Subject: Robot vacuum and mop with a self-emptying dock

Hello,

We sell floor-care products to families in flats who clean every day and don't want to touch dust more than once a month. We want a robot that vacuums and wet-mops, and a dock that charges it and empties its dust. We plan 200,000 sets a year at a middle price. Customers dislike buying supplies every month.

The robot must pass under furniture with 105 mm of room and turn round between chair legs 360 mm apart. It cleans hard floors and short carpet, and along skirting boards. It crosses bevelled door strips 5 mm high. It travels at 0.25 m/s or more, finds its way in dark rooms up to 12 m long, and stops at stairs. We need 6,000 Pa of suction at the strongest setting, 2.3 hours on a charge at the everyday setting, and 250 ml of water, to last one such run.

The dock may be 300 mm wide and 360 mm high. With the robot parked, nothing may stand more than 500 mm out from the wall, including any gap the dock needs behind it. It must hold a month of daily emptyings at 30 ml each, pull 15 kPa, and run from a 230 V household socket at 720 W. The complete set should stay under 6 kg. Household appliance safety to IEC 60335 applies, and children will open whatever opens.

We have our own toolroom, moulding hall and assembly lines. Around us are suppliers for die casting, turned and milled parts, stampings, extrusions, springs, rubber, foam, textiles, circuit boards, motors, optics, batteries and cable sets.

Please send us a proposal.

Kind regards,
Product management, floor care

The designer's answer:

**What the gaps and the battery allow**

Turning between legs 360 mm apart settles the plan. A D-shaped body 320 mm wide and 160 mm deep ahead of its axle would bring the roller into corners, but its own corners sweep a radius of √(160² + 160²) = 226 mm, so it needs 452 mm. A round body turns in its own width, so I take a radius of 160 mm with both drive wheels on the diameter.

A battery of 14.4 V and 3.2 Ah holds 46 Wh. Over 2.3 hours that is 20 W on average. The fan alone takes 45 W at full suction, so the everyday setting must throttle it.

**Seeing in the dark under 105 mm**

A camera would save height but fails in dark rooms. I use a bought lidar with a 15 m range. Its head looks out over a deck at 76 mm, under a cap at 95 mm. Three posts carry the cap. Each is 4.2 mm wide at 29.8 mm from the axis and hides about 8 degrees.

Low obstacles need other eyes. Nine infrared sensors stand 21 degrees apart behind a fixed dark window, tipped 15 degrees down, so they meet the floor about 230 mm ahead. A moving bumper would feel every touch, but needs a gap, guides and switches round the whole front. So far a touch shows only as wheel current or a jolt at the motion sensor; if light touches go unnoticed in trials, the bumper must come. Four cliff sensors look down, two beside the caster and one ahead of each tyre.

**Wheels that leave weight for the mop**

Each wheel sits on a swing arm that is also its gearcase. The pivot is 56.7 mm ahead of the axle, and the arm drops 26 degrees, or 25 mm. A 12 N spring pulls on a 28 mm lever, so the tyre gets 12 × 28 / 56.7 = 5.9 N plus the arm's own weight. Caster and mop carry the rest, apart from the floating roller, which rests on the floor by its own weight. Rigid wheels would lift the pad off an uneven floor.

Three stages of 13 to 50 teeth give 57:1. At 85 rpm the 68 mm tyre runs at 0.30 m/s. The 4 W motor gives 4 / 628 = 6.4 mN m at 6,000 rpm, which is about 0.3 N m at the wheel after losses; I rate the drive at 0.22 N m. That is 6.5 N at the tread, at least what a tyre loaded with 6 to 8 N can grip. The last tooth carries 0.22 / 0.015 = 15 N.

The gears are moulded, with nylon at both ends of the train and acetal between. The two acetal gears also run on each other, so that pair needs grease and a wear test.

**Picking up dirt**

The roller's vanes are 154 mm long and 38 mm across. They turn in a trough that floats on two trailing pivots, 4.9 mm up and 1.7 mm down at the roller. The guard rides 3 mm above the floor, and its nose slopes up to 11 mm, so a door strip lifts the trough. A 12 W motor drives it at 6.4:1, 1,300 rpm and 0.045 N m, or 2.4 N at the vane tips.

The roller's core is a hexagonal tube, 138 mm long. Extruded and sawn, it has no draft; a moulded bore of that length would taper. The side brush sweeps to 207 mm from the centre, 47 mm beyond the body, at 49:1 from a 1 W motor.

The fan's 56 mm wheel at 33,000 rpm has a tip speed of 97 m/s. 6,000 Pa is then 0.53 of air density times speed squared, which a backswept wheel can reach.

**One cassette for dust and water**

Separate containers would need two bays and two latches, and a hatch in the deck would be blocked by the fan and its duct, which lie above the bay. One cassette slides out backward instead. The dust channel runs down its middle, from the roller's throat to an emptying port at the tail, with about 80 ml below the filter. Water fills both wings, about 0.3 l. Tank, floor, latch and bin lid are smoked polycarbonate; the floor and the latch are welded on. 250 ml over 138 minutes is 1.8 ml/min, inside the peristaltic pump's 0.5 to 3.

Both flaps hang behind their pivots: air opens them and weight shuts them. The emptying passage narrows to 28 × 14 mm, so matted hair is its risk; if it clogs with hair, it must be widened.

**A dock without bags**

Bags would seal the dust in, but customers would have to keep buying them. I use a lift-out bin with a pleated filter. The vacuum motor stands below it, and a riser brings dirt up under a hood that throws it down again.

Two webs divide the bin. The two rooms on the hood's side hold about 1.1 l up to the webs' tops, and the filter's room another 0.4 l. The webs also hold the 2 mm walls against 15 kPa. As a clamped strip 160 mm high, a wall would see 0.015 × 160² / (2 × 2²) = 48 MPa, too much for ABS. With the webs the widest span is 89 mm, and the same sum gives 15 MPa.

The tower, base, riser and motor housing are flame-retardant plastics. The motor's relay closes only while sensors see the magnets of both lid and bin, and a grille covers the fan's inlet.

**Making 200,000 sets**

At this volume nearly every plastic piece earns a hard injection tool, so walls are about 2 mm and faces have draft. Vent holes all run sideways, so one slide per flank forms 129 of them. Charging contacts are stamped phosphor bronze, nickel plated. Axles are cold headed, with tips stepped from 5 to 4.5 mm so that the tip's knurl passes the bearings. Flat seals are die-cut foam; motor mounts are pressed rubber. Motors, fan, lidar, pump, battery, pleated filters and sensors are bought.

**Leads that can't do harm**

Leads that would damage something in each other's socket get plugs of a different series or pin count. The wheel's lead leaves the arm 10 mm from the pivot, so a full drop moves it less than 5 mm. In the dock, mains sockets and low-voltage sockets lie in rows 32 mm apart.

**Assembly and service**

The chassis takes most of its modules from above, then the main board, lidar and top cover; the cover's six screws come from below. The roller's axle is pressed into its dog and first bearing outside the gearcase, with its head on an anvil, so no pressing force crosses the balls. The user unsnaps the guard and tips the roller out. The battery is behind four screws.

**Check against the brief**

- Furniture, 105 mm: met, 95 mm.
- Chair legs, 360 mm: met, 323 mm over the side brush's stiff arms; only soft bristles reach further.
- Dock 300 × 360 mm: met, 261 × 321 mm with the lid shut and without the cord's plug, for which 39 mm is left.
- 500 mm from the wall: met, 450 mm to the robot's front; soft bristles can reach 15 mm further. The open lid swings 23 mm behind the closed dock, so the dock must stand off the wall by that much.
- Under 6 kg: met by estimate, 5.1 kg.
- 0.25 m/s: met, 0.30 m/s.
- 6,000 Pa: the fan's rating; to be tested at the roller.
- 2.3 hours: to be tested at 20 W average. The motors besides the fan are rated at 12 + 2 × 4 + 1 = 21 W, so a power budget must first show what is left for it. At full suction it is under one hour.
- 250 ml of water: met, about 0.3 l.
- A month of dust, 0.9 l: to be tested. There is 1.1 l of room, but dirt may heap up under the hood before it spreads.
- No monthly supplies: there are no bags; the filters' life is to be tested.
- 15 kPa: to be tested. 720 W: not shown. A 700 W motor plus about 18 W while charging leaves 2 W, less than the motor's tolerance, so charging must pause during emptying and the motor's input be capped.
- Rooms of 12 m: met by the lidar's range.
- Skirting: not shown, and possible on the right side only, where the side brush is. Its bristles reach 86 + 76 = 162 mm sideways, 2 mm past the body, so it must sit further out.
- Short carpet: to be tested. The mop can't be raised, so the user has to take it off first. Whether you allow that is still to be asked; if not, the holder needs a lift.
- Door strips, 5 mm: missed as drawn at the side brush, whose hub and stiff arms hang 2.2 mm above the floor and must be raised or sprung. The rest is to be tested. The caster's radius is only 10 mm, and the mop holder's plate lies 3 mm above the floor, 2 mm below the strip's top. An upright front edge would butt against the strip, so it slopes up to 7 mm like the guard's nose, with a gap at each water nozzle so that the cassette still slides out.
- Stairs: to be tested. No cliff sensor looks down behind the wheels; in reverse only the wheels' drop switches help. A robot falling downstairs can hurt someone, so the controller allows reverse only over floor that the cliff sensors have just crossed. To park, the robot therefore drives up to the dock nose first before it turns and backs in.
- Thin things below the lidar's view can fall between two distance sensors, about 54 mm apart: to be tested.
- IEC 60335: missed as drawn at the robot's fan. With the cassette out, a child's finger can reach it through its 28 mm inlet, which needs a grille. The rest is to be tested.
- Middle price: not costed.

design.py (build123d, millimetres) builds the pieces and their assembly, and ends with product, the parts list, where each made piece names the folder of its shop programs. Its other words: bodies: what moves as one, the first standing still; joins: how the copies of a body hold; joints: a tree, each at 0 in the pose drawn; stops: copies that meet at the end of a range; couples: gears, screws, belts and cables; followers: pushed along until they touch; springs: their two ends; cables: drawn only; order: each copy with the way it comes from, and how far; show: about six seconds of the product at work; limbs: a latch, tab or flap that bends as part of its piece; yearly: how many are made in a year; spec: the ratings, loads, sizes and flows of such a product; drives: what moves each axis. Part 1 of 4:

FILE: design.py
"""Robot vacuum and mop, parked tail first at its self-emptying dock.

The robot faces -y and its left is +x. Its shells are drawn about the point on the floor under its centre, the dock's
about the point under the dock's centre, and gearbox parts about their own axis, along z. A bearing is an angle from
straight ahead toward the robot's left.
"""
from math import acos, atan2, cos, degrees, hypot, pi, radians, sin, sqrt, tan

from build123d import *


def polar(radius, bearing):
    return radius * sin(radians(bearing)), -radius * cos(radians(bearing))


def both(*points):
    """The points and their mirror images on the robot's right."""
    return [(side * x, y) for x, y in points for side in (1, -1)]


def around(centre, radius, *angles):
    return [(centre[0] + radius * cos(radians(a)), centre[1] + radius * sin(radians(a))) for a in angles]


# Mouldings
WALL, RIB, DRAFT, LEAD_IN, LAND = 2.0, 1.6, 0.6, 0.3, 2.8
SCREW, SMALL_SCREW = 2.9, 2.2  # thread-forming
PILOT = {SCREW: 2.3, SMALL_SCREW: 1.7}
CLEAR = {SCREW: 3.2, SMALL_SCREW: 2.4}
BOSS = {SCREW: 6.0, SMALL_SCREW: 4.6}
GRIP = 8.3  # depth of a pilot hole

# Robot, outside
RADIUS, BODY_R, HEIGHT = 160, 157.5, 95
FLOOR, SILL, SEAM, DECK, RIM = 10, 22.5, 75, 76, 78  # underside, shell's lower and upper edge, deck, its raised rim
FLOOR_TOP, CEILING = FLOOR + WALL, DECK - 2.2
RIM_R, RIPPLE_R, RIPPLES = 150, (99, 127), 3
WINDOW_Z, WINDOW_END, FRAME_END = (28.5, 70), -1.5, 9  # the ends are values of y
BLEND_Y = 1.5  # from here the frame's end posts sweep in to the shell
EDGE_BEARING, EDGE_Z = -34.5, 32.5  # wall sensor
VENT_BEARING, VENT_Z, VENT_PITCH, VENT_ROWS, VENT_COLUMNS = 112, 48, 4.2, 7, 19
TURRET, TURRET_R, TURRET_EAVE = (0, -58), 33, 89.5
TURRET_POSTS = around(TURRET, 29.8, 30, 150, 270)
BUTTON, BUTTON_D, DISH_D = (0, -112), 15.5, 23
BAND_Z, NOTCH_TOP = (48.2, 68), 59.2  # dark band over the cassette
CONTACT_X, CONTACT_Z, CONTACT_L, CONTACT_W, CONTACT_T = 68, 58, 20, 6, 0.4
CONTACT_BEARING, CONTACT_R = 154.5, BODY_R + 0.15

# Robot, fixings
TOWERS, TOWER_TOP = both(polar(140.5, 29), (91, 54), (72, 118)), 54
FRAME_BEARINGS, SHELL_BEARINGS, LUG_R = (21, 58, 80), (100, 120), 146
FRAME_LUGS = both(*(polar(LUG_R, a) for a in FRAME_BEARINGS))
SHELL_LUGS = both(*(polar(LUG_R, a) for a in SHELL_BEARINGS))
BAND_LUGS = both(polar(LUG_R, 140))

# Gears: module, pinion's and wheel's teeth, face width
COARSE, FINE = (0.6, 13, 50, 3.5), (0.5, 12, 44, 3.0)
SHIFT, BACKLASH, GEAR_GAP, CASE_WALL, PIN_D = 0.3, 0.1, 0.5, 1.8, 2
WHEEL_STEP, BRUSH_STEP = (m * (small + big) / 2 for m, small, big, _ in (COARSE, FINE))
ROLLER_PINION, ROLLER_GEAR = 24, 40
ROLLER_STEP = COARSE[0] * (ROLLER_PINION + COARSE[2]) / 2
ROLLER_SPAN = ROLLER_STEP + COARSE[0] * (COARSE[1] + ROLLER_GEAR) / 2
# Can motors: diameter, length, shaft, shaft's length, boss, thread, half the screws' spacing
MOTOR_370, MOTOR_385, MOTOR_300 = (24.4, 30.8, 2, 7, 6.4, 3, 8.5), (27.7, 37.8, 2.3, 10.5, 10, 2.5, 8), (24.4, 12.5, 2, 6, 6.2, 2, 8)
BEARING = 5, 11, 5  # 685: bore, outside, width
BEARING_SEAT, SHOULDER = BEARING[1] - 0.045, 1
AXLE_D, AXLE_L, AXLE_BORE = 5, 32, 4.94  # k5 in the bearings; the knurls press into the bores
TIP_D, TIP_BORE = 4.5, 4.44  # an axle's tip is stepped down, so that its knurl of 4.7 passes through the bearings
PIN_SEAT, PIN_LAND, MAGNET_SEAT = PIN_D - 0.02, 3.3, 6.1
LONG_PIN, SHORT_PIN, END_PLAY = 14, 12, 0.1  # gear pins are shut in between blind holes in case and lid
WHEEL_PIN_FEET, BRUSH_PIN_FEET, ROLLER_PIN_FOOT, PIN_BOSS = (-0.7, 2.3), (-0.7, 1.8), -0.7, -1.5

# Wheel modules
WHEEL_X, WHEEL_R, TYRE_W, RIM_SEAT = 110, 34, 16, 28.5
ARM_X, ARM_L, ARM_R, NOSE_R, ARM_LID, DROP = 119.5, 3 * WHEEL_STEP, 18.2, 15, 2.8, 26
ARM_SCREWS = (-11, 0), (ARM_L + 19.5, 0)
WELL_X, WELL_Y = (98, 139.2), (-74, 39)
RISE = 0.6  # degrees that an arm can still rise: the wheels float, so that the mop and the caster carry the rest of the weight
HOOD_SCREWS, HOOD_ROOF = ((109, 43.5), (143.3, -8), (93.5, -77)), WHEEL_R + ARM_R + 0.6
HOOD_WEBS = [(x + u, y + v) for (x, y), (u, v) in zip(HOOD_SCREWS, ((0, -2.8), (-2.5, 0), (3.4, 2.4)))]  # tie their bosses to the well
SPRING_X, SPRING_ARM, SPRING_POST, SPRING_D, SPRING_WIRE = 126.6, 28, 33, 7.5, 0.9
LEVER_PIN, LEVER_T, LEVER_PIN_L = 4.6, 3, 7
SPRING_ENDS = -ARM_L - (LEVER_PIN + SPRING_WIRE) / 2, SPRING_POST + (LEVER_PIN + SPRING_WIRE) / 2  # values of y: the hooks bear on the pins' far sides
SPRING_L = SPRING_ENDS[1] - SPRING_ENDS[0]
SWITCH_SIZE, PLUNGER_OFFSET, DROP_STROKE = (12.8, 6.5, 5.8), 4.8, 1.2
DROP_SWITCH = 115.7, -37.65  # the spring's lever presses it in the last two degrees of the drop

# Caster
CASTER, CASTER_R, TRAIL, CASTER_WELL, CASTER_ROOF, CASTER_TOP = (0, -122), 10, 6, 20, 28, 36

# Main roller
ROLLER_Y, ROLLER_R, ROLLER_HALF, CORE_HALF, CORE_AF = -15, 19, 77, 69.5, (18, 14)
TROUGH_R, TROUGH_X, TROUGH_FOOT = 20.5, (-82.5, 81), 5
FLOAT_PIVOT, FLOAT, SINK = (25, 24), 7, 2.5  # y, z; degrees up and down from where the roller lies on a level floor
RAMP = (-32, TROUGH_FOOT - WALL), (-42.3, 11)  # y, z: the guard's leading face, on which the roller rides up a sill
RAMP_T = 2.5  # upright, through the guard's sloping plate
FLOAT_ARM_X, SADDLE_X, CLAMP_Y, CLAMP_T = 52.5, 56, 33, 3
DOG_L, ROLLER_AXLE_L, ROLLER_PLAY = 8.7, 26, 0.8
THROAT_HALF, THROAT_Z, THROAT_END = 30, (23, 39), 23.5
TRAIN_TILT = 57
CASE_SCREWS = (-28.5, 40), (9.5, 9)  # y, z
ROLLER_LID_SCREWS = (-11.5, 0), (ROLLER_SPAN + 6, -15.5)
HOOK_X, HOOK_Z = 64, 22

# Side brush
BRUSH, BRUSH_R, BRUSH_ANGLE = (-86, -99), 76, 216
BRUSH_TRAIN, BRUSH_CASE_Z, BRUSH_CASE_R = -10, 26.6, 13.6
BRUSH_MOTOR = around(BRUSH, 3 * BRUSH_STEP, BRUSH_TRAIN)[0]
BRUSH_LUGS = (8, -17), (3 * BRUSH_STEP + 17, 1)
HUB_Z, SPOKE_TOP, SQUARE, SQUARE_END, BUSH = (2.2, 9.2), 7.6, 4.45, 5.2, (6, 10, 4)
TUFT_MOUTH, TUFT_DIP, TUFT_D, TUFT_DEPTH = (30, 4.4), 9, 2.5, 7  # radius and height; degrees
TUFT_ANGLES = [BRUSH_ANGLE + 120 * k for k in range(3)]
TUFT_AXIS = Pos(TUFT_MOUTH[0], 0, TUFT_MOUTH[1]) * Rot(0, 90 + TUFT_DIP, 0)  # z points out of an arm's hole

# Battery, boards and sensors
BATTERY_Y, BATTERY_SIZE, BATTERY_ROOF = -65, (134, 37, 19.5), 33
BATTERY_PLUG = 50, BATTERY_Y
BATTERY_SCREWS = both((40, -89.5), (74, -62))
BOARD_Z, BOARD_T, BOARD_SCREWS = 43, 1.6, both((63, -52), (26, -110))
BOARD_OUTLINE = (-76, -47), (-76, -96), (-52, -121), (52, -121), (76, -96), (76, -47)
SOCKETS = {"battery": (68, -80), "pump": (-68, -81), "fan": (-49.5, -53), "roller": (45, -53), "speaker": (54.5, -52), "lidar": (42, -70), "key": (10, -94),
           "distance": (0, -116), "brush": (-52.8, -107), "carpet": (60, -99), "wall": (-60, -99), "mop": (-42, -69),
           # on the left, and mirrored on the right
           "wheel": (68, -66), "drop": (68, -91), "side cliff": (57, -61), "front cliff": (38, -116), "receiver": (46, -61), "contact": (53, -69)}
KEY_BOARD_Z, KEY_SCREWS, KEY_TRAVEL = 64, both((15, BUTTON[1])), 0.25
LIDAR_POSTS, LIDAR_SEAT = both((35, -52), (26, -81)), 60
CARRIER_Z, CARRIER_POSTS = 55, both(polar(150, 10.5), polar(150, 73.5))
RANGE_BEARINGS, RANGE_R, RANGE_Z, RANGE_SIZE = range(-84, 85, 21), 149.2, 57.9, (18, 7, 9)
RANGE_DIP = 15  # degrees: each eye meets the floor 230 mm ahead, and so sees what is 10 mm high
CLIFF_BEARING, CLIFF_R, SIDE_CLIFF, CLIFF_SIZE = 14, 138, (108, -81.5), (18, 8, 16)  # beside the caster, and ahead of each tyre
RECEIVERS, RECEIVER_SIZE = both((32, 142)), (10, 6, 11)
CARPET, SPEAKER, EDGE_SCREW = (60, -104), (70, 47), polar(149, EDGE_BEARING - 4)

# Cassette, its bay and the mop
TANK_HALF, TANK_FRONT, TANK_R, TANK_Z = 117.5, 68, 157, (12.2, 47.2)
NOSE_HALF, NOSE_FRONT, BIN_HALF, BIN_FLOOR, SEAT_Y = 38.3, 29.8, 36, 19, 138.7
BAY_ROOF = 48
BAY_TOP = BAY_ROOF + WALL
PORT, PORT_Z, BEZEL_Y = (36, 19), 33, 157.8
FLAP_PIVOT, INLET_PIVOT, FLAP_SWING = (SEAT_Y + 1.8, 43.5), (34.65, 41.2), 55  # fully open, the emptying flap stays behind the bezel
PORCH_HALF, INLET_PIN, INLET_SEAT = 21, 8, PIN_D - 0.01
THUMB_HALF, THUMB_T, THUMB_ARM, BARB_X, BARB_Y = 7, 2.4, (144.1, 153.4), (9, 17), (144.3, 148)  # the cassette's latch
LATCH_Y, LATCH_BEARING, LATCH_W, LATCH_Z = 53, 168, 6, 36.5  # the bin lid's hooks
BIN_RIM, LID_HALF = TANK_Z[1] - WALL - 1.4, NOSE_HALF - 0.4
FILL, VENT, VALVE, PUMP = (82, 98), (-82, 98), (-71, 20), (-71, 50)
PUMP_SCREWS, PUMP_OUTLETS = ((-53, 50), (-71, 32)), both((9, -9))
LEDGES = both((NOSE_HALF, 46), (TANK_HALF - 0.5, 81))
FAN, FAN_R, FAN_SEAT = (0, 100), 35, 59
FILTER_SIZE, FILTER_Z, PREFILTER_Z, FILTER_LUG = (60, 50), TANK_Z[1] - 10.5, TANK_Z[1] - 15, 12
FAN_EARS = around(FAN, 40, 40, 150, 250)
DUCT_Y, DUCT_X, DUCT_TOP, DUCT_SCREWS = (67, 93), (42.5, 109), 70, ((52, 97), (98, 97))
PLENUM, PLENUM_FOOT, LAND_R = ((140, 19), (140, 40), (120.7, 58)), 34, 154.3  # corners of its back wall; it opens onto the vent's lands
TAIL_ROLLER, TAIL_R, TAIL_HALF = (146, 6), 5, 7  # y, z; it carries the tail while the mop is off
MOP_FRONT, MOP_HALF, MOP_Z, MOP_RIM, STUD_TIP = 54, 146, 3, 19.5, 8.2
MOP_NOSE = 48, 7  # y, z: the holder's front slopes up to here, so that it rides up a door strip
CLIP_BEARINGS, CLIP_ARM = (135, -135), (130, 146)  # the holder's clips, and the bearings of an arm's free end and root
TAPES, TAPE_SIZE = [(0, 63.5), *both((98, 63.5), (50, 120))], (70, 12, 0.7)
MOP_STUDS, NOZZLES, MOP_SENSOR = [*both((85, 95)), (0, 130)], both((52, 61)), (-106, 59)

# Dock
DOCK_Y, DOCK_HALF, DOCK_DEPTH, DOCK_CORNER, DOCK_WALL, DOCK_DRAFT = 205, 130, 52, 22, 2.5, 0.55
TOWER_Z, CHAMBER_TOP, LID_TOP = (1.5, 260), 311, 321
TAB_HALF, TAB_Z, RECESS_Z, SLOT, SLOT_Z = 30.5, 286, 274.5, (31, 3.2), 296.5
PANEL_HALF, PANEL_TOP, PANEL_FACE, PANEL_FLOOR, PANEL_BACK = 106, 97.5, -50.2, -43, -41
CORD_SIZE, CORD_Z, CORD_Y = (29, 21), 26.5, -1
BASE_Z, WELL_FLOOR, BIN_Z = (3, 5), 150, (155, 316.5)
WELL_HALF, WELL_DEPTH = 109.5, 44
HINGE, HINGE_X, LID_SWING = (DOCK_DEPTH + 4.2, CHAMBER_TOP), 98, 100
TONGUE_HALF, TONGUE_Y, TONGUE_NOSE = 13, (-48.2, -46.4), (-51.5, SLOT_Z - SLOT[1] / 2 + 0.1)  # the lid's catch; its nose, in y and z, lies in the tab's slot
SENSOR_POST, POST_TOP, BIN_SENSOR = (119, -19), CHAMBER_TOP - 0.3, (85, 10)
VACUUM, VACUUM_R, EXHAUST_FILTER_Z = (-68, 4), 43, (40, 50)
VACUUM_LUGS, VACUUM_FEET = around(VACUUM, 47, 42, 138, 222, 318), around(VACUUM, 30, 0, 120, 240)
RISER = -24.5, 24.5, -35, -5
TOWER_SCREWS, FEET = both((116, -35.5), (116, 35.5)), both((104, -28), (104, 36))
PANEL_SCREWS, LEAF_SCREW_Z, LEAF_SEAT = both((101.5, 20)), 43, -47.4
DOCK_BOARD, DOCK_BOARD_SIZE, SUPPLY, SUPPLY_SIZE, SHELF = (66, -13), (72, 44), (66, 28), (72, 32), 14
DOCK_SOCKETS = {"motor": (-21, 15), "mains": (6, 15), "supply in": (20.5, 15),
                "supply out": (-23, -17), "contacts": (-4, -17), "beacon": (4, -17), "lid": (12, -17), "bin": (22, -17)}
INLET_SCREWS, INLET_PINS = ((116, CORD_Y - 21), (116, CORD_Y + 21)), 5

# JST sockets of both boards: leads that would do harm in each other's place differ in series or pin count
SOCKET_HEIGHT = {"ZH": 4.5, "PH": 6, "EH": 6, "XH": 7, "VH": 11}
SOCKET_SERIES = {**dict.fromkeys(SOCKETS | DOCK_SOCKETS, "PH"), **dict.fromkeys(("battery", "fan", "roller", "mains", "motor", "supply in"), "VH"),
                 **dict.fromkeys(("lidar", "speaker", "drop", "beacon"), "ZH"), **dict.fromkeys(("brush", "contacts"), "EH"), "pump": "XH"}

ALONG_X = Plane.YZ  # sketch in y and z; heights are values of x
ALONG_Y = Plane((0, 0, 0), x_dir=(-1, 0, 0), z_dir=(0, 1, 0))  # sketch in -x and z; heights are values of y
UP = Align.CENTER, Align.CENTER, Align.MIN


# ---------------------------------------------------------------- Sketches and features

def oblong(x0, x1, y0, y1, radius=0):
    with BuildSketch() as sketch:
        with Locations(((x0 + x1) / 2, (y0 + y1) / 2)):
            RectangleRounded(abs(x1 - x0), abs(y1 - y0), radius) if radius else Rectangle(abs(x1 - x0), abs(y1 - y0))
    return sketch.sketch


def tiles(points, width, depth, radius=0):
    with BuildSketch() as sketch:
        with Locations(*points):
            RectangleRounded(width, depth, radius) if radius else Rectangle(width, depth)
    return sketch.sketch


def discs(points, diameter):
    with BuildSketch() as sketch:
        with Locations(*points):
            Circle(diameter / 2)
    return sketch.sketch


def disc(diameter, at=(0, 0)):
    return discs([at], diameter)


def hexagon(across_flats):
    with BuildSketch() as sketch:
        RegularPolygon(across_flats / 2, 6, major_radius=False)
    return sketch.sketch


def outline(points):
    """A polygon; a third number rounds that corner."""
    with BuildSketch() as sketch:
        with BuildLine():
            Polyline(*(p[:2] for p in points), close=True)
        make_face()
        for x, y, radius in (p for p in points if len(p) > 2):
            fillet(sketch.vertices().sort_by_distance((x, y, 0))[0], radius)
    return sketch.sketch


def capsule(a, ra, b, rb):
    """Two circles and the tangents between them."""
    heading = degrees(atan2(b[1] - a[1], b[0] - a[0]))
    spread = degrees(acos((ra - rb) / hypot(b[0] - a[0], b[1] - a[1])))
    tail = around(a, ra, heading + spread, heading + 180, heading - spread)
    head = around(b, rb, heading - spread, heading, heading + spread)
    with BuildSketch() as sketch:
        with BuildLine():
            ThreePointArc(*tail)
            Line(tail[2], head[0])
            ThreePointArc(*head)
            Line(head[2], tail[0])
        make_face()
    return sketch.sketch


def ring_place(radius, bearing, z=0):
    """A place on a circle about the robot's centre, with -y pointing outward."""
    return Pos(*polar(radius, bearing), z) * Rot(0, 0, bearing)


def on_ring(sketch, radius, bearings):
    return Sketch([(ring_place(radius, a) * sketch).face() for a in bearings])


def corners(centre, size, inset=4):
    return [(centre[0] + i * (size[0] / 2 - inset), centre[1] + j * (size[1] / 2 - inset)) for i in (1, -1) for j in (1, -1)]


def prism(sketch, start, end, draft=DRAFT, on=Plane.XY):
    """The sketch extruded from one height to another; its sides lean in toward the end by the draft."""
    way, solids = Vector(0, 0, end - start), []
    for face in sketch.faces():
        solid = Solid.extrude(Pos(0, 0, start) * face, way)
        if draft:
            sides = [f for f in solid.faces() if f.bounding_box().size.Z > 1e-3]
            solid = solid.draft(sides, Plane((0, 0, start), z_dir=way), draft)
        solids.append(on * solid)
    return solids


def pad(sketch, start, end, draft=DRAFT, on=Plane.XY):
    add(prism(sketch, start, end, draft, on))


def pocket(sketch, start, end, draft=DRAFT, on=Plane.XY):
    add(prism(sketch, start, end, draft, on), mode=Mode.SUBTRACT)


def trim(sketch, start, end, draft=DRAFT, on=Plane.XY):
    add(prism(sketch, start, end, draft, on), mode=Mode.INTERSECT)


def holes(points, diameter, start, end, on=Plane.XY):
    pocket(discs(points, diameter), start, end, 0, on)


def bores(points, diameter, mouth, end, on=Plane.XY, land=LAND):
    """Holes with a lead-in chamfer and draft, down to a straight land of that diameter at the end."""
    r, way, taper = diameter / 2, (end - mouth) / abs(end - mouth), abs(end - mouth) - LEAD_IN - land
    wide = r + max(taper, 0) * tan(radians(DRAFT))
    wall = [(wide, mouth + way * LEAD_IN), *[(r, end - way * land)] * (taper > 0 < land), (r, end)]
    add([on * turned([(0, mouth), (wide + LEAD_IN, mouth), *wall, (0, end)], at) for at in points], mode=Mode.SUBTRACT)


def bosses(points, tip, root, screw=SCREW, on=Plane.XY):
    pad(discs(points, BOSS[screw]), tip, root, -DRAFT, on)


def pilots(points, tip, root, screw=SCREW, on=Plane.XY):
    """Pilot holes from a boss's tip toward its root."""
    bores(points, PILOT[screw] - 0.1, tip, tip + max(-GRIP, min(GRIP, root - tip)), on, land=0)


def turned(profile, at=(0, 0)):
    """A profile of (radius, height) revolved about an upright axis."""
    return Pos(*at) * Solid.revolve(Plane.XZ * outline(profile).face(), 360, Axis.Z)


def teeth(module, count, shift):
    """An involute gear of 20 degrees. A pinion has a tooth on +x, and a wheel a gap."""
    pitch, pressure = module * count / 2, radians(20)
    base, tip, root = pitch * cos(pressure), pitch + module * (1 + shift), pitch - module * (1.25 - shift)
    thickness = module * (pi / 2 + 2 * shift * tan(pressure)) - BACKLASH / 2
    low = max(base, root)
    flank = [(r, degrees(thickness / 2 / pitch + tan(pressure) - pressure - tan(acos(base / r)) + acos(base / r))) for r in (low, (low + tip) / 2, tip)]
    edges, step = [], 360 / count
    for k in range(count):
        middle = step * (k + (shift < 0) / 2)
        rise, fall = ([around((0, 0), r, middle + side * half)[0] for r, half in flank] for side in (-1, 1))
        gap = [*around((0, 0), root, middle + flank[0][1], middle + step - flank[0][1])]
        gap = gap if low == root else [fall[0], *gap, around((0, 0), low, middle + step - flank[0][1])[0]]
        edges += [Edge.make_three_point_arc(*rise), Edge.make_line(rise[2], fall[2]), Edge.make_three_point_arc(*fall[::-1])]
        edges += [Edge.make_line(p, q) for p, q in zip(gap, gap[1:])]
    return Sketch([Face(Wire(edges))])


def layer(train, number):
    """Where a gearcase's first, second ... row of gears begins, from the motor's face."""
    return CASE_WALL + GEAR_GAP + number * (train[3] + GEAR_GAP)


LEFT_ARM, RIGHT_ARM = ARMS = [Plane((side * ARM_X, -ARM_L, WHEEL_R), x_dir=(0, 1, 0), z_dir=(side, 0, 0)) for side in (1, -1)]
ROLLER_MOTOR = around((ROLLER_Y, ROLLER_R), ROLLER_SPAN, TRAIN_TILT)[0]
ROLLER_CASE = Plane((TROUGH_X[1], *ROLLER_MOTOR), x_dir=(0, -cos(radians(TRAIN_TILT)), -sin(radians(TRAIN_TILT))), z_dir=(1, 0, 0))
BRUSH_CASE = Plane((*BRUSH_MOTOR, BRUSH_CASE_Z), x_dir=(-cos(radians(BRUSH_TRAIN)), -sin(radians(BRUSH_TRAIN)), 0), z_dir=(0, 0, -1))
BRUSH_SCREWS = [tuple(BRUSH_CASE.from_local_coords(p))[:2] for p in BRUSH_LUGS]
ROLLER_LUGS = [tuple(ROLLER_CASE.to_local_coords(Vector(TROUGH_X[1], *p)))[:2] for p in CASE_SCREWS]


# ---------------------------------------------------------------- Robot: chassis and skin

def battery_plan(grow):
    return tiles([(0, BATTERY_Y)], BATTERY_SIZE[0] + 1.6 + 2 * grow, BATTERY_SIZE[1] + 1.2 + 2 * grow, 2 + grow)


def bay_plan(grow):
    wing, nose = TANK_HALF + grow, NOSE_HALF + grow
    half = [(nose, NOSE_FRONT - grow), (nose, TANK_FRONT - grow), (wing, TANK_FRONT - grow), (wing, 180)]
    return outline(half + [(-x, y) for x, y in half[::-1]])


def well_plan():
    """A wheel well's outside; the front outer corner is open for the gearcase's nose."""
    (x0, x1), (y0, y1) = WELL_X, WELL_Y
    return outline([(x0, y0, 3), (ARM_X - 1, y0), (ARM_X - 1, -63), (x1, -63), (x1, y1, 3), (x0, y1, 3)])


def well_room():
    return oblong(WELL_X[0] + CASE_WALL, WELL_X[1] - CASE_WALL, WELL_Y[0] + CASE_WALL, WELL_Y[1] - CASE_WALL, 1.2)


def pivot_seats(side):
    """The journals of a wheel arm run half in the chassis and half in the wheel housing."""
    pivot = (-ARM_L, WHEEL_R)
    holes([pivot], 28.3, side * (WELL_X[0] - 2), side * (WELL_X[0] + 4), ALONG_X)
    holes([pivot], 8.3, side * (WELL_X[1] - 4), side * (WELL_X[1] + 1), ALONG_X)


def cliff_places(z=0):
    return [ring_place(CLIFF_R, side * CLIFF_BEARING, z) for side in (1, -1)] + [Pos(x, y, z) for x, y in both(SIDE_CLIFF)]


def cliff_plan(grow, radius=0):
    return Sketch([(place * tiles([(0, 0)], CLIFF_SIZE[0] + 2 * grow, CLIFF_SIZE[1] + 2 * grow, radius)).face() for place in cliff_places()])


def bay_windows():
    """Ways through the bay's wall and roof for the throat and the pump's spigot, and over each ledge."""
    return (prism(oblong(-35.5, 35.5, 24, NOSE_FRONT + 1.5) + tiles(LEDGES, 11, 14), FLOOR_TOP, BAY_TOP + 1, -DRAFT)
            + prism(tiles([(VALVE[0], TANK_FRONT - 2)], 6, 7), VALVE[1] - 3, BAY_TOP + 1, -DRAFT))


def make_chassis():
    """Floor pan with the battery bay, wheel wells, caster well and the cassette's bay. Its inside is."""
    skin = [(0, FLOOR), (145, FLOOR), (151, 15), (155, SILL)]
    root = FLOOR + 1
    wells = well_plan() - well_room()
    clamps = both((SADDLE_X, CLAMP_Y))
    pivot_y, pivot_z = FLOAT_PIVOT
    seats = [(SILL, root, FRAME_LUGS + SHELL_LUGS + list(PUMP_SCREWS)), (WHEEL_R, root, both(*HOOD_SCREWS)),
             (BRUSH_CASE_Z - CASE_WALL, root, BRUSH_SCREWS), (WINDOW_Z[0], root, [EDGE_SCREW]),
             (pivot_z + 3.15, root, clamps), (BOARD_Z, BATTERY_ROOF + 1, BOARD_SCREWS[:2]), (BOARD_Z, root, BOARD_SCREWS[2:]),
             (CARRIER_Z, root, CARRIER_POSTS), (LIDAR_SEAT, BATTERY_ROOF + 1, LIDAR_POSTS),
             (FAN_SEAT, BAY_ROOF + 1, FAN_EARS + list(DUCT_SCREWS)), (BAND_Z[1] - WALL, BAY_ROOF + 1, BAND_LUGS)]
    with BuildPart() as chassis:
        add(turned(skin + [(152.6, SILL), (149.4, 16.3), (144.3, FLOOR_TOP), (0, FLOOR_TOP)]))
        # Bays and wells
        pad(bay_plan(1 + WALL), root, BAY_TOP)
        pad(battery_plan(WALL), root, BATTERY_ROOF + WALL)
        pad(wells + wells.mirror(Plane.YZ), WHEEL_R, root, -DRAFT)
        pad(disc(2 * (CASTER_WELL + WALL), CASTER), root, CASTER_ROOF + WALL)
        pad(disc(8.5, CASTER), CASTER_TOP, CASTER_ROOF, -DRAFT)
        pad(tiles(both((SADDLE_X, 25.5)), 3, 14), pivot_z + 3.15, root, -DRAFT)
        # Sockets for sensors and the speaker
        pad(cliff_plan(1.5, 1.5), 19, root, -DRAFT)
        pad(disc(17, CARPET) + disc(31, SPEAKER), 16, root, -DRAFT)
        pad(disc(9, MOP_SENSOR), FLOOR_TOP + 3, root, -DRAFT)
        pad(tiles(RECEIVERS, RECEIVER_SIZE[0] + 3, RECEIVER_SIZE[1] + 3, 1.5), BAY_TOP + 3, BAY_ROOF + 1, -DRAFT)
        # Bosses, and the towers that take the top cover's screws from below
        add([s for tip, foot, points in seats for s in prism(discs(points, BOSS[SCREW]), tip, foot, -DRAFT)])
        pad(tiles(both(*HOOD_WEBS, (WELL_X[1] + 1.8, CARRIER_POSTS[2][1])), 4.8, 4.8), WHEEL_R, root, -DRAFT)
        pad(discs(TOWERS[:4], 9.4), TOWER_TOP, root, -DRAFT)
        pad(discs(TOWERS[4:], 9.4), TOWER_TOP, BAY_ROOF + 1, -DRAFT)
        bosses(BATTERY_SCREWS, FLOOR + 7, root, SMALL_SCREW)
        pad(oblong(-THUMB_HALF - 3.6, THUMB_HALF + 3.6, 148.9, 160), BAY_TOP + 10, BAY_ROOF + 1, -DRAFT)  # niche of the latch's thumb pad
        add(turned(skin + [(154, SILL), (153.5, 70), (0, 70)]), mode=Mode.INTERSECT)
        # Rooms that open downward
        pocket(bay_plan(1), FLOOR - 1, BAY_ROOF)
        pocket(battery_plan(0), FLOOR - 1, BATTERY_ROOF)
        pocket(disc(2 * CASTER_WELL, CASTER), FLOOR - 1, CASTER_ROOF)
        pocket(discs(TOWERS, 6.4), TOWER_TOP - WALL, FLOOR - 1, -DRAFT)
        add([s for tip, foot, points in seats if tip - foot > 14 for s in prism(discs(points, 3.2), tip - GRIP - 1.5, foot - 2, -DRAFT)], mode=Mode.SUBTRACT)
        # Openings for the roller, the wheels, the brush's bearing and the cliff sensors
        pocket(oblong(-86, 96, -44, 14.5, 2) + tiles(both((118.6, -9.4)), 36.8, 92, 1.2) + disc(14, BRUSH), FLOOR_TOP + 4, FLOOR - 1, 0)
        pocket(cliff_plan(0) + disc(14, CARPET), FLOOR + 1.2, 20, -DRAFT)
        pocket(cliff_plan(-1) + disc(12, CARPET), FLOOR_TOP, FLOOR - 1, 0)
        pocket(disc(28, SPEAKER), FLOOR_TOP, 17, -DRAFT)
        bores([MOP_SENSOR], MAGNET_SEAT, FLOOR_TOP + 3, FLOOR_TOP)
        holes([SPEAKER, *around(SPEAKER, 4.5, *range(0, 360, 60)), *around(SPEAKER, 9, *range(0, 360, 30))], 2.8, FLOOR - 1, FLOOR_TOP + 1)
        pocket(tiles(RECEIVERS, *RECEIVER_SIZE[:2]), BAY_TOP + 4, BAY_TOP, 0)
        # The bay: ways for the throat, the pump's spigot, the air and the latch; ledges for the cassette
        add(bay_windows(), mode=Mode.SUBTRACT)
        pocket(disc(30, FAN) + oblong(BARB_X[0] - 1, BARB_X[1] + 1, BARB_Y[0] - 0.5, BARB_Y[1] + 0.2), BAY_TOP + 1, BAY_ROOF - 1, 0)
        pocket(oblong(-THUMB_HALF - 2, THUMB_HALF + 2, 150.5, 160), BAY_ROOF - 1, BAY_TOP + 11, -DRAFT)
        pad(tiles(LEDGES, 8, 12), FLOOR, TANK_Z[0], 0)
        holes([FAN], 44.6, BAY_ROOF - 1, BAY_ROOF + 0.6)  # seat of the lower gasket
        pad(tiles(both((100, TANK_FRONT - 0.9)), 2.4, 2.4), BAY_ROOF + 0.5, FLOOR)  # the cassette's stops
        pocket(tiles([BATTERY_PLUG], 12.2, 10.2), BATTERY_ROOF - 1, BATTERY_ROOF + 3, 0)
        pocket(tiles([BATTERY_PLUG], 14.4, 12.4), BATTERY_ROOF - 1, BATTERY_ROOF + 1, 0)
        # Water nozzles, with a spigot for the hose above
        pad(discs(NOZZLES, 3.6), 19, root, -DRAFT)
        pad(discs(NOZZLES, 3.6), MOP_Z + 2.6, root, -DRAFT)
        pocket(discs(NOZZLES, 1.8), 19, MOP_Z)
        # Bearings of the wheel arms, the roller housing and the caster
        for side in (1, -1):
            pivot_seats(side)
            pocket(capsule(FLOAT_PIVOT, 3.1, (pivot_y, pivot_z + 6), 3.2), side * (SADDLE_X - 2.5), side * (SADDLE_X + 2.5), 0, ALONG_X)
        holes([CASTER], 4.2, CASTER_ROOF - 1, CASTER_TOP + 1)
        # Screw holes
        add([s for tip, _, points in seats for s in prism(discs(points, PILOT[SCREW] + 0.1), tip, tip - GRIP)], mode=Mode.SUBTRACT)
        pilots(BATTERY_SCREWS, FLOOR, FLOOR + 5.5, SMALL_SCREW)
        holes(TOWERS, CLEAR[SCREW], TOWER_TOP - 3, TOWER_TOP + 1)
    return chassis.part


def make_battery_cover():
    with BuildPart() as cover:
        pad(tiles([(0, BATTERY_Y - 0.5)], 142, 41.5, 3) + tiles(BATTERY_SCREWS, 9, 9, 3), FLOOR, FLOOR - 1.8)
        pad(tiles([(x, BATTERY_Y) for x in (-55, -20, 20, 55)], RIB, 36), BATTERY_ROOF - BATTERY_SIZE[2], FLOOR - 1, -DRAFT)
        holes(BATTERY_SCREWS, CLEAR[SMALL_SCREW], FLOOR - 3, FLOOR + 1)
    return cover.part


def lugs(bearings, reach, z):
    """Screw lugs that stand inward from a curved wall, on both sides."""
    bearings = [side * a for a in bearings for side in (1, -1)]
    pad(on_ring(outline([(-3.5, 3.5, 3), (-3.5, LUG_R - reach), (3.5, LUG_R - reach), (3.5, 3.5, 3)]), LUG_R, bearings), z, z + WALL)
    holes([polar(LUG_R, a) for a in bearings], CLEAR[SCREW], z - 1, z + 3)


def window_opening():
    return outline([(-190, WINDOW_Z[0]), (WINDOW_END, WINDOW_Z[0], 2.5), (WINDOW_END, WINDOW_Z[1], 2.5), (-190, WINDOW_Z[1])])


def frame_blends():
    """What is taken off the frame's two end posts, so that they run out flush with the shell."""
    flank, start, end = BODY_R - 0.2, BLEND_Y - 4, FRAME_END + 6
    left = outline([(RADIUS + 0.6, start), (RADIUS + 0.3, BLEND_Y, 6), (flank, FRAME_END - 2, 3), (flank, end), (170, end), (170, start)])
    return prism(left + left.mirror(Plane.YZ), SEAM + 1, SILL - 1, -DRAFT)


def make_front_frame():
    """The white rims round the sensor window, with a groove for its lower edge. It is fixed: the robot steers by its sensors."""
    groove = SILL + WALL
    inside = outline([(158.9, BLEND_Y - 0.6), (155.2, FRAME_END - 3), (155.2, FRAME_END + 2), (158.9, FRAME_END + 2)])
    with BuildPart() as frame:
        add(turned([(154.2, SILL), (RADIUS - 0.45, SILL, 1.6), (RADIUS + 0.05, SEAM, 1.2), (158.3, SEAM), (157.8, groove),
                    (155.75, groove), (155.7, groove + 2), (154.25, groove + 2)]))
        pad(inside + inside.mirror(Plane.YZ), SEAM, SILL + 1, -DRAFT)
        add(frame_blends(), mode=Mode.SUBTRACT)
        pocket(oblong(-170, 170, FRAME_END, 170), SILL - 1, SEAM + 1, -DRAFT)
        pocket(window_opening(), -170, 170, 0, ALONG_X)
        lugs(FRAME_BEARINGS, 155, SILL)
    return frame.part


def make_window():
    """Infrared-passing band, with the wall sensor's opening at the front right."""
    foot, head = SILL + WALL, SEAM - 0.1
    with BuildPart() as window:
        add(turned([(155.9, foot), (157.7, foot), (158.2, head), (156.4, head)]))
        pocket(oblong(-170, 170, BLEND_Y - 1, 170), SILL - 1, SEAM + 1)
        pocket(on_ring(tiles([(0, 0)], 8, 8), BODY_R, [EDGE_BEARING]), foot - 1, EDGE_Z + 4)
    return window.part


def vent_holes(grow=0):
    """Staggered rows, seen along x; the outer two are finer."""
    faces, step = [], degrees(VENT_PITCH / BODY_R)
    for row in range(VENT_ROWS):
        count, z = VENT_COLUMNS - 1 + row % 2, VENT_Z + (row - VENT_ROWS // 2) * VENT_PITCH * sqrt(3) / 2
        centres = [(polar(BODY_R, VENT_BEARING + (k - (count - 1) / 2) * step)[1], z) for k in range(count)]
        faces += discs(centres, (2.3 if 0 < row < VENT_ROWS - 1 else 1.6) + grow).faces()
    return Sketch(faces)


def body_shell(vents, radius=BODY_R):
    """Both flanks with their vents, bridged over the cassette."""
    with BuildPart() as shell:
        add(turned([(154.8, SILL), (radius - 0.5, SILL, 0.8), (radius, SEAM), (155.3, SEAM)]))
        pocket(oblong(-170, 170, -170, FRAME_END + 0.5), SILL - 1, SEAM + 1)
        edge = TANK_HALF + 1
        pocket(outline([(-edge - 0.5, SILL - 1), (edge + 0.5, SILL - 1), (edge, BAND_Z[1] + 0.2, 3), (-edge, BAND_Z[1] + 0.2, 3)]), 60, 170, 0, ALONG_Y)
        lugs(SHELL_BEARINGS, 155.8, SILL)
        pad(on_ring(tiles([(0, 0)], 26, 1.6), LAND_R + 0.8, [VENT_BEARING + 9.8 * k for k in (-1, 0, 1)]), SILL, DUCT_TOP)  # lands that stiffen the vent
        split(bisect_by=Plane.YZ)
        pocket(vents, 120, RADIUS, 0, ALONG_X)
        mirror(about=Plane.YZ)
    return shell.part


def make_body_shell():
    return body_shell(vent_holes())


def contact_openings():
    """A slot for each leg, seen along y. The legs are a tight fit, and the pad bears on the bar between the slots."""
    x, span = polar(CONTACT_R - CONTACT_T / 2, CONTACT_BEARING)[0], CONTACT_L * -cos(radians(CONTACT_BEARING)) + CONTACT_T - 0.06
    return tiles(both(*((x + end * (span - 2.4) / 2, CONTACT_Z) for end in (1, -1))), 2.4, CONTACT_W - 0.04)


def make_rear_band():
    """Dark window of the docking receivers; it carries the charging contacts."""
    low, high = BAND_Z
    edge = TANK_HALF + 0.7
    with BuildPart() as band:
        add(turned([(155.3, low), (BODY_R - 0.2, low), (BODY_R - 0.4, high), (155.1, high)]))
        trim(outline([(-edge - 0.2, low), (edge + 0.2, low), (edge, high, 3), (-edge, high, 3)]), 60, 170, 0, ALONG_Y)
        lugs([140], 156, high - WALL)
        pocket(contact_openings(), 130, RADIUS, 0, ALONG_Y)
        pocket(panel_outline(THUMB_HALF + 3, NOTCH_TOP, 3, low - 1), 150, RADIUS, 0, ALONG_Y)  # the thumb reaches the cassette's latch here
    return band.part


def make_top_cover():
    inner, outer = RIPPLE_R
    pitch = (outer - inner) / RIPPLES
    with BuildPart() as cover:
        add(turned([(0, CEILING), (153.2, CEILING), (153.4, 70.5), (154.9, 70.5), (155.1, SEAM), (BODY_R, SEAM), (BODY_R - 0.1, RIM, 1.8),
                    (RIM_R + 1.2, RIM, 1), (RIM_R, DECK), (0, DECK)]))
        with BuildSketch(Plane.XZ) as ripples:
            for k in range(RIPPLES):
                with BuildLine():
                    start, end = (inner + k * pitch + 0.3, DECK + 0.05), (inner + (k + 1) * pitch - 0.3, DECK + 0.05)
                    ThreePointArc(start, (inner + (k + 0.5) * pitch, DECK - 0.55), end)
                    Line(end, start)
                make_face()
        revolve(ripples.sketch, Axis.Z, mode=Mode.SUBTRACT)
        # Collar round the turret
        add(turned([(TURRET_R - 0.4, DECK - 1), (TURRET_R + 2, DECK - 1), (TURRET_R + 1.8, DECK + 1.7, 0.9), (TURRET_R - 0.3, DECK + 1.7, 0.6)], TURRET))
        holes([TURRET], 54, CEILING - 1, DECK + 1)
        holes(TURRET_POSTS, CLEAR[SMALL_SCREW], CEILING - 1, DECK + 1)
        # Dish of the button
        pad(disc(DISH_D, BUTTON), CEILING + 0.5, CEILING - 1, 30)
        add(turned([(0, DECK - 1.3), (BUTTON_D / 2 + 1, DECK - 1.3), (DISH_D / 2 + 0.3, DECK + 0.1), (0, DECK + 0.1)], BUTTON), mode=Mode.SUBTRACT)
        holes([BUTTON], BUTTON_D + 0.5, CEILING - 2, DECK)
        # Stiffening ribs and posts
        pad(on_ring(tiles([(0, 0)], 1.2, 44), 116, (45, -45, 90, -90, 135, -135)), CEILING - 2, CEILING + 0.5, -DRAFT)
        bosses(TOWERS, TOWER_TOP, CEILING + 0.5)
        bores(TOWERS, PILOT[SCREW] - 0.3, TOWER_TOP, CEILING, land=0)
        bosses(KEY_SCREWS, KEY_BOARD_Z + BOARD_T, CEILING + 0.5, SMALL_SCREW)
        pilots(KEY_SCREWS, KEY_BOARD_Z + BOARD_T, CEILING, SMALL_SCREW)
    return cover.part


def make_turret_cap():
    """The lidar's roof, on three thin posts."""
    with BuildPart() as cap:
        add(turned([(0, HEIGHT - 2.4), (TURRET_R - 2.1, HEIGHT - 2.4), (TURRET_R - 2, TURRET_EAVE), (TURRET_R, TURRET_EAVE), (TURRET_R - 0.1, HEIGHT, 1.5),
                    (TURRET_R - 2.6, HEIGHT), (TURRET_R - 3.4, HEIGHT - 0.5), (0, HEIGHT - 0.5)], TURRET))
        for post, angle in zip(TURRET_POSTS, (30, 150, 270)):
            pad(Pos(*post) * Rot(0, 0, angle) * tiles([(0, 0)], 5.4, 4.2, 1), DECK, HEIGHT - 2, -DRAFT)
        bores(TURRET_POSTS, PILOT[SMALL_SCREW] - 0.2, DECK, DECK + 14, land=0)
    return cap.part


def make_button():
    """Its stem is a light fit on the switch's plunger, and it is captive between that and the cover, under which its flange lies."""
    r, top, flange, seat = BUTTON_D / 2, DECK - 0.5, CEILING - 1.3, KEY_BOARD_Z + BOARD_T + 5
    with BuildPart() as button:
        add(turned([(0, top - 1.5), (1.2, top - 1.5), (1.25, seat), (1.73, seat), (1.73, seat - 1), (2.7, seat - 1), (2.75, top - 1.5),
                    (r - 1.5, top - 1.5), (r - 1.4, flange - 1.1), (r + 1.5, flange - 1.1), (r + 1.5, flange), (r, flange), (r - 0.05, top, 0.6), (0, top)]))
    return button.part


def make_sensor_carrier():
    """Curved shelf with a sloping seat for each distance sensor."""
    top, (width, depth, _) = CARRIER_Z + WALL, RANGE_SIZE
    room = prism(tiles([(0, -0.35)], width, depth + 0.6), top + 3, top - 1, 0)[0]
    seat = room & Pos(0, 0, RANGE_Z) * Rot(RANGE_DIP, 0, 0) * prism(tiles([(0, 0)], 30, 30), 0, 10, 0)[0]
    with BuildPart() as carrier:
        pad((disc(2 * 155.3) - disc(2 * 144.2)) & oblong(-160, 160, -160, -3), CARRIER_Z, top)
        pad(on_ring(tiles([(0, -0.35)], width + 2.6, depth + 3, 1), RANGE_R, RANGE_BEARINGS), top + 2.5, top - 1, -DRAFT)
        add([ring_place(RANGE_R, a) * seat for a in RANGE_BEARINGS], mode=Mode.SUBTRACT)
        holes(CARRIER_POSTS, CLEAR[SCREW], CARRIER_Z - 1, top + 1)
    return carrier.part


def plenum_room():
    """The duct's mouth and the chamber behind the left vent, both drafted toward +x."""
    (y0, y1), (x, front), (u, v), (heel, knee) = DUCT_Y, *PLENUM
    plan = outline([(x + RIB, 0), (u + RIB, v + 0.7), (heel + RIB, knee + 0.7), (heel + RIB, 100), (170, 100), (170, 0)])
    chamber = prism(oblong(front + RIB, y1 - RIB + 0.2, PLENUM_FOOT + RIB - 0.2, DUCT_TOP - RIB + 0.2), 160, heel, DRAFT, ALONG_X)[0] & prism(plan, 0, 80, 0)[0]
    return chamber + prism(oblong(y0 + RIB + 0.2, y1 - RIB - 0.3, BAY_TOP + RIB, DUCT_TOP - RIB - 0.3), heel + 3, DUCT_X[1], DRAFT, ALONG_X)


def make_exhaust_duct():
    """Leads the fan's air over the bay's roof and down to the whole of the left vent."""
    (x0, x1), (y0, y1), heel = DUCT_X, DUCT_Y, PLENUM[2][0]
    chamber = outline([(160, PLENUM[0][1]), (160, y1), (heel, y1), *PLENUM[::-1]])
    with BuildPart() as duct:
        pad(chamber + oblong(x0, heel + 1, y0, y1), BAY_TOP, DUCT_TOP)
        pad(chamber, BAY_TOP, PLENUM_FOOT)
        trim(disc(2 * LAND_R), PLENUM_FOOT, DUCT_TOP, 0)
        pocket(oblong(x0 - 2, x1 + 0.5, y0 + RIB, y1 - RIB), BAY_TOP, DUCT_TOP - RIB)
        add(plenum_room(), mode=Mode.SUBTRACT)
        pad(tiles([(x, y - 1) for x, y in DUCT_SCREWS], 8, 9, 1), FAN_SEAT, FAN_SEAT + WALL)
        holes(DUCT_SCREWS, CLEAR[SCREW], FAN_SEAT - 1, FAN_SEAT + 3)
    return duct.part

# ---------------------------------------------------------------- Gears and gearcases

def pinion(module, count, width, shaft):
    with BuildPart() as gear:
        pad(teeth(module, count, SHIFT), 0, width, 0)
        bores([(0, 0)], shaft - 0.06, 0, width)
    return gear.part


def compound_gear(train):
    """A wheel and the next stage's pinion in one; it turns on a steel pin."""
    module, small, big, width = train
    with BuildPart() as gear:
        pad(teeth(module, big, -SHIFT), 0, width, 0)
        pocket(disc(module * big - 5.5) - disc(module * small + 2), width, width - 1.5, 5)
        pad(teeth(module, small, SHIFT), width, 2 * width + GEAR_GAP, 0)
        pad(disc(7.6), -0.3, 0, 0)
        pad(disc(4.4), 0, 2 * width + GEAR_GAP + 0.3, 0)
        bores([(0, 0)], PIN_D + 0.06, 2 * width + GEAR_GAP + 0.3, -0.3)
    return gear.part


def axle_gear(count, hub):
    """Last wheel of a train, pressed on the axle's knurl."""
    module, _, _, width = COARSE
    with BuildPart() as gear:
        pad(teeth(module, count, -SHIFT), 0, width, 0)
        pocket(disc(module * count - 5.5) - disc(10), width, width - 1.3, 5)
        pad(disc(8.5), *hub, 0)
        bores([(0, 0)], TIP_BORE, *hub)
    return gear.part


def make_wheel_pinion():
    return pinion(*COARSE[:2], COARSE[3], MOTOR_370[2])


def make_roller_pinion():
    return pinion(COARSE[0], ROLLER_PINION, COARSE[3], MOTOR_385[2])


def make_brush_pinion():
    return pinion(*FINE[:2], FINE[3], MOTOR_300[2])


def make_compound_gear():
    return compound_gear(COARSE)


def make_brush_compound_gear():
    return compound_gear(FINE)


def make_wheel_gear():
    return axle_gear(COARSE[2], (-0.2, COARSE[3] + 0.3))


def make_roller_gear():
    return axle_gear(ROLLER_GEAR, (SHOULDER + 0.2 - layer(COARSE, 0), COARSE[3]))


def make_brush_gear():
    """Output wheel with its shaft; the brush is screwed onto the square end."""
    module, _, big, width = FINE
    end = BRUSH_CASE_Z - layer(FINE, 2) - SQUARE_END
    with BuildPart() as gear:
        pad(teeth(module, big, -SHIFT), 0, width, 0)
        pocket(disc(module * big - 5) - disc(8), 0, 1.2, 5)
        pad(disc(3.6), 0, -layer(FINE, 2) + 0.2)
        pad(disc(4.6), 0, CASE_WALL + 0.1 - layer(FINE, 2))
        pad(disc(8), width, width + 0.3, 0)
        pad(disc(BUSH[0] - 0.04), width, end - 4.2)
        pad(tiles([(0, 0)], SQUARE, SQUARE, 0.5), end - 4.2, end)
        pilots([(0, 0)], end, 1, SMALL_SCREW)
    return gear.part


def headed(shank, length, head, height, way=1):
    """Profile of a headed pin with broken edges; the head lies under z = 0 if way is 1."""
    r, big = shank / 2, head / 2
    return [(x, way * z) for x, z in ((0, -height), (big - LEAD_IN, -height), (big, LEAD_IN - height), (big, 0), (r, 0), (r, length - LEAD_IN), (r - LEAD_IN, length), (0, length))]


def stepped(length, step):
    """Profile of an axle whose tip is extruded down behind that length."""
    return headed(AXLE_D, length, 7.5, 1.5)[:5] + [(AXLE_D / 2, step), (TIP_D / 2, step + 0.4)] + headed(TIP_D, length, 7.5, 1.5)[5:]


AXLE, ROLLER_AXLE, CASTER_STEM = stepped(AXLE_L, 24.6), stepped(ROLLER_AXLE_L, 21.1), headed(4, 15, 6.5, 1.3, -1)


def make_axle():
    """Headed steel axle of a wheel, knurled under the head and on the stepped tip."""
    with BuildPart() as axle:
        add(turned(AXLE))
    return axle.part


def make_roller_axle():
    """Knurled for the dog and for the gear."""
    with BuildPart() as axle:
        add(turned(ROLLER_AXLE))
    return axle.part


def motor_holes(motor):
    holes([(0, 0)], motor[4] + 0.2, -1, 3)
    holes([(0, motor[6]), (0, -motor[6])], motor[5] + 0.3, -1, 3)


def bearing_boss(x, length, twin=False):
    """Seat of a ball bearing 685, with a shoulder for its outer ring. A twin goes in from the gear room, behind the same shoulder."""
    shoulder = BEARING[2] - length
    pad(disc(15, (x, 0)), -length, 0.5, -1)
    bores([(x, 0)], BEARING_SEAT, -length, shoulder, land=LAND / (1 + twin))
    if twin:
        bores([(x, 0)], BEARING_SEAT, CASE_WALL, shoulder + SHOULDER, land=LAND / 2)
    pocket(disc(9, (x, 0)), CASE_WALL, shoulder - 1, 1.5)


def arm_plan(inset=0):
    first = (WHEEL_STEP, 0)
    return capsule((0, 0), NOSE_R - inset, first, ARM_R - inset - 0.01) + capsule(first, ARM_R - inset, (ARM_L, 0), ARM_R - inset)


def gearcase(hand):
    """The swing arm: motor sleeve, gear room, bearing boss, and the spring's lever on the side that hand gives."""
    depth, pins = layer(COARSE, 3), [(WHEEL_STEP, 0), (2 * WHEEL_STEP, 0)]
    with BuildPart() as case:
        pad(arm_plan() + disc(6.5, ARM_SCREWS[1]), 0, depth)
        pocket(arm_plan(WALL), CASE_WALL, depth + 1, -DRAFT)
        bosses(ARM_SCREWS[:1], depth, 1, SMALL_SCREW)
        pad(tiles([(-13, 0)], 2, 2), depth, 1, -DRAFT)
        pilots(ARM_SCREWS, depth, 1, SMALL_SCREW)
        add(turned([(12.35, 0), (NOSE_R - 0.1, 0), (NOSE_R - 0.35, -19.3), (14.02, -19.3), (13.98, -22.3), (12.6, -22.3)]))
        pad(outline([(3, hand * 14), (3, hand * SPRING_ARM), (-2.8, hand * (SPRING_ARM + 1)), (-8.5, hand * 11.5)][::hand]) + disc(6, (0, hand * SPRING_ARM)) - disc(27), 0, LEVER_T)
        pad(disc(LEVER_PIN, (0, hand * SPRING_ARM)), LEVER_T, LEVER_T + LEVER_PIN_L)
        pad(disc(4.4, pins[0]), 0.5, PIN_BOSS)
        pad(disc(4.8, pins[1]), 1, layer(COARSE, 1) - GEAR_GAP)
        bearing_boss(ARM_L, BEARING[2])
        motor_holes(MOTOR_370)
        bores(pins[:1], PIN_SEAT, CASE_WALL, WHEEL_PIN_FEET[0])
        bores(pins[1:], PIN_SEAT, layer(COARSE, 1) - GEAR_GAP, WHEEL_PIN_FEET[1], land=PIN_LAND)
    return case.part


def make_left_gearcase():
    return gearcase(1)


def make_right_gearcase():
    return gearcase(-1)


def make_gearcase_lid():
    """Closes either arm, and carries its outer journal."""
    depth = layer(COARSE, 3)
    top = depth + ARM_LID
    with BuildPart() as lid:
        pad(arm_plan(0.15) + disc(6.5, ARM_SCREWS[1]), depth, top)
        add(turned([(0, top - 1), (5.5, top - 1), (5.5, top + 0.5), (4, top + 0.5), (4, top + 2.9), (0, top + 2.9)]))
        pocket(disc(4.5), top + 3, top - 0.5)
        pad(disc(4.8, (WHEEL_STEP, 0)), depth + 1, layer(COARSE, 2))
        bores([(WHEEL_STEP, 0)], PIN_D + 0.05, layer(COARSE, 2), WHEEL_PIN_FEET[0] + LONG_PIN + END_PLAY)
        bores([(2 * WHEEL_STEP, 0)], PIN_D + 0.05, depth, WHEEL_PIN_FEET[1] + LONG_PIN + END_PLAY)
        bores([(ARM_L, 0)], TIP_D + 0.15, depth, top)
        holes(ARM_SCREWS, CLEAR[SMALL_SCREW], 0, top + 1)
        holes(ARM_SCREWS, 4.5, top - 1.8, top + 1)
    return lid.part


def make_wheel():
    """Dished toward the gearcase, so that the bearing lies under the tread."""
    half, hub_end = TYRE_W / 2 - 0.5, ARM_X - WHEEL_X - BEARING[2] - 0.2
    with BuildPart() as wheel:
        add(turned([(0, -5.5), (4.2, -5.5), (4.3, -half), (RIM_SEAT + 1.5, -half), (RIM_SEAT + 1.5, 1 - half), (RIM_SEAT + 0.15, 1 - half),
                    (RIM_SEAT, half), (RIM_SEAT - 1.7, half), (RIM_SEAT - 1.9, WALL - half), (6.2, WALL - half), (6, -3.5), (5, -3.5), (4.9, hub_end - 0.6),
                    (3.4, hub_end - 0.6), (3.4, hub_end), (0, hub_end)]))
        bores([(0, 0)], AXLE_BORE, -5.5, hub_end)
        for angle in range(0, 360, 60):
            pad(Rot(0, 0, angle) * oblong(4.5, RIM_SEAT - 1, -0.6, 0.6), 1, 1 - half, -DRAFT)
    return wheel.part


def make_tyre():
    """Two staggered rows of lugs."""
    half, lugs_round = TYRE_W / 2, 18
    with BuildPart() as tyre:
        pad(disc(2 * WHEEL_R), -half + 1.5, half, 0)
        for phase, start, end in ((0, -half, 0.75), (0.5, 0.75, half + 1)):
            pocket(on_ring(tiles([(0, 0)], 4.5, 5, 0.6), WHEEL_R, [(k + phase) * 360 / lugs_round for k in range(lugs_round)]), start, end, 0)
        holes([(0, 0)], 2 * RIM_SEAT - 1, -half, half)  # stretched 2% onto the rim
    return tyre.part


def make_left_wheel_housing():
    """Hood over the wheel and its arm. Its roof is the arm's upper stop, and the roof's front edge stops the lever."""
    roof, (x0, _), heel = HOOD_ROOF + WALL, WELL_X, ARM_X + LEVER_T
    pin, head = (SPRING_POST, WHEEL_R + SPRING_ARM), SPRING_X + SPRING_D / 2 + 0.2
    stop = -ARM_L + (roof - WHEEL_R) * tan(radians(DROP)) + 3 / cos(radians(DROP))
    arch = lambda r, a, b: prism(disc(2 * r, (0, WHEEL_R)), 90, 130, 0, ALONG_X)[0] & prism(oblong(a, b, -40, 40), WHEEL_R, 80)[0]
    with BuildPart() as hood:
        pad(well_plan(), WHEEL_R, roof)
        add(arch(WHEEL_R + 3.2, x0, ARM_X + 2))
        pad(tiles(HOOD_SCREWS, 9.6, 10.6, 2) + tiles(HOOD_WEBS[2:], 7, 5.8), WHEEL_R, WHEEL_R + WALL)
        pad(tiles([(DROP_SWITCH[0], DROP_SWITCH[1] + 1)], SWITCH_SIZE[0] + 2.8, SWITCH_SIZE[1] + 1, 1), roof + 2, roof - 1, -DRAFT)
        pad(oblong(ARM_X, heel, SPRING_POST - 8, SPRING_POST + 4), WHEEL_R + SPRING_ARM + 3, roof - 1, -DRAFT)
        # The spring's pin and its head, cored from below
        pad(disc(LEVER_PIN, pin), heel - 1, head, 0, ALONG_X)
        pad(disc(LEVER_PIN + 1.8, pin), head, head + RIB, 0, ALONG_X)
        pocket(oblong(heel, head + RIB + 0.6, SPRING_POST - 3.6, SPRING_POST + 3.6), pin[1] - 3.5, HOOD_ROOF - 1, -DRAFT)
        pocket(well_room(), WHEEL_R, HOOD_ROOF)
        add(arch(WHEEL_R + 1.5, x0 + CASE_WALL, ARM_X + 0.2), mode=Mode.SUBTRACT)
        pocket(oblong(ARM_X - 1.1, WELL_X[1] - 2.4, -80, stop), HOOD_ROOF - 1, roof + 1, 0)
        pocket(tiles([DROP_SWITCH], SWITCH_SIZE[0] + 0.2, SWITCH_SIZE[1] + 0.2), roof + 3, roof, 0)
        holes(HOOD_SCREWS, CLEAR[SCREW], WHEEL_R - 1, WHEEL_R + 3)
        pivot_seats(1)
    return hood.part


def make_right_wheel_housing():
    with BuildPart() as hood:
        add(make_left_wheel_housing())
        mirror(about=Plane.YZ, mode=Mode.REPLACE)
    return hood.part


def make_arm_spring():
    """Extension spring at its fitted length, hooked round the lever's pin and the hood's."""
    eye = (LEVER_PIN + SPRING_WIRE) / 2
    with BuildPart() as spring:
        pad(disc(SPRING_D) - disc(SPRING_D - 2 * SPRING_WIRE), 0, SPRING_L, 0)
        holes([(0, eye), (0, SPRING_L - eye)], LEVER_PIN, -SPRING_D, SPRING_D, ALONG_Y)
    return spring.part


def make_caster_fork():
    roof = CASTER_ROOF - 3.5
    with BuildPart() as fork:
        pad(disc(36), roof - WALL, roof)
        pad(disc(8.5), roof, CASTER_ROOF - 0.1)
        pad(disc(8.5), roof - WALL, 2 * CASTER_R + 1)
        pad(tiles(both((9.5, TRAIL - 1)), 2.4, 15), roof - 1, CASTER_R - 4)
        bores([(0, 0)], 3.92, CASTER_ROOF - 0.1, 2 * CASTER_R + 1)
        holes([(TRAIL, CASTER_R)], 2.94, -12, 12, ALONG_X)
    return fork.part


def make_caster_roller():
    """A barrel, cored from both ends."""
    end = [(1.6, 8.1), (3.2, 8.1), (3.4, 1), (CASTER_R - 2.6, 1), (CASTER_R - 2.4, 7.5), (CASTER_R - 0.8, 7.5)]
    with BuildPart() as roller:
        add(turned([*end, (CASTER_R, 0, 30), *((r, -z) for r, z in end[::-1])]))
    return roller.part


def make_caster_stem():
    with BuildPart() as stem:
        add(turned(CASTER_STEM))
    return stem.part


# ---------------------------------------------------------------- Main roller

def arch(radius):
    """Section of the roller's trough."""
    flare = (ROLLER_R - TROUGH_FOOT) * tan(radians(DRAFT))
    with BuildSketch() as sketch:
        with BuildLine():
            ThreePointArc((ROLLER_Y - radius, ROLLER_R), (ROLLER_Y, ROLLER_R + radius), (ROLLER_Y + radius, ROLLER_R))
            Polyline((ROLLER_Y + radius, ROLLER_R), (ROLLER_Y + radius + flare, TROUGH_FOOT), (ROLLER_Y - radius - flare, TROUGH_FOOT), (ROLLER_Y - radius, ROLLER_R))
        make_face()
    return sketch.sketch


def throat_section(grow=0):
    return oblong(-THROAT_HALF - grow, THROAT_HALF + grow, THROAT_Z[0] - grow, THROAT_Z[1] + grow, 1.5 + grow)


def under_ramp(rise=0):
    """What lies ahead of and below the guard's leading face, if that is raised so far."""
    (y0, z0), (y1, z1) = RAMP
    return outline([(2 * y0 - y1, 2 * z0 - z1 + rise), (2 * y1 - y0, 2 * z1 - z0 + rise), (2 * y1 - y0, 2 * z0 - z1)])
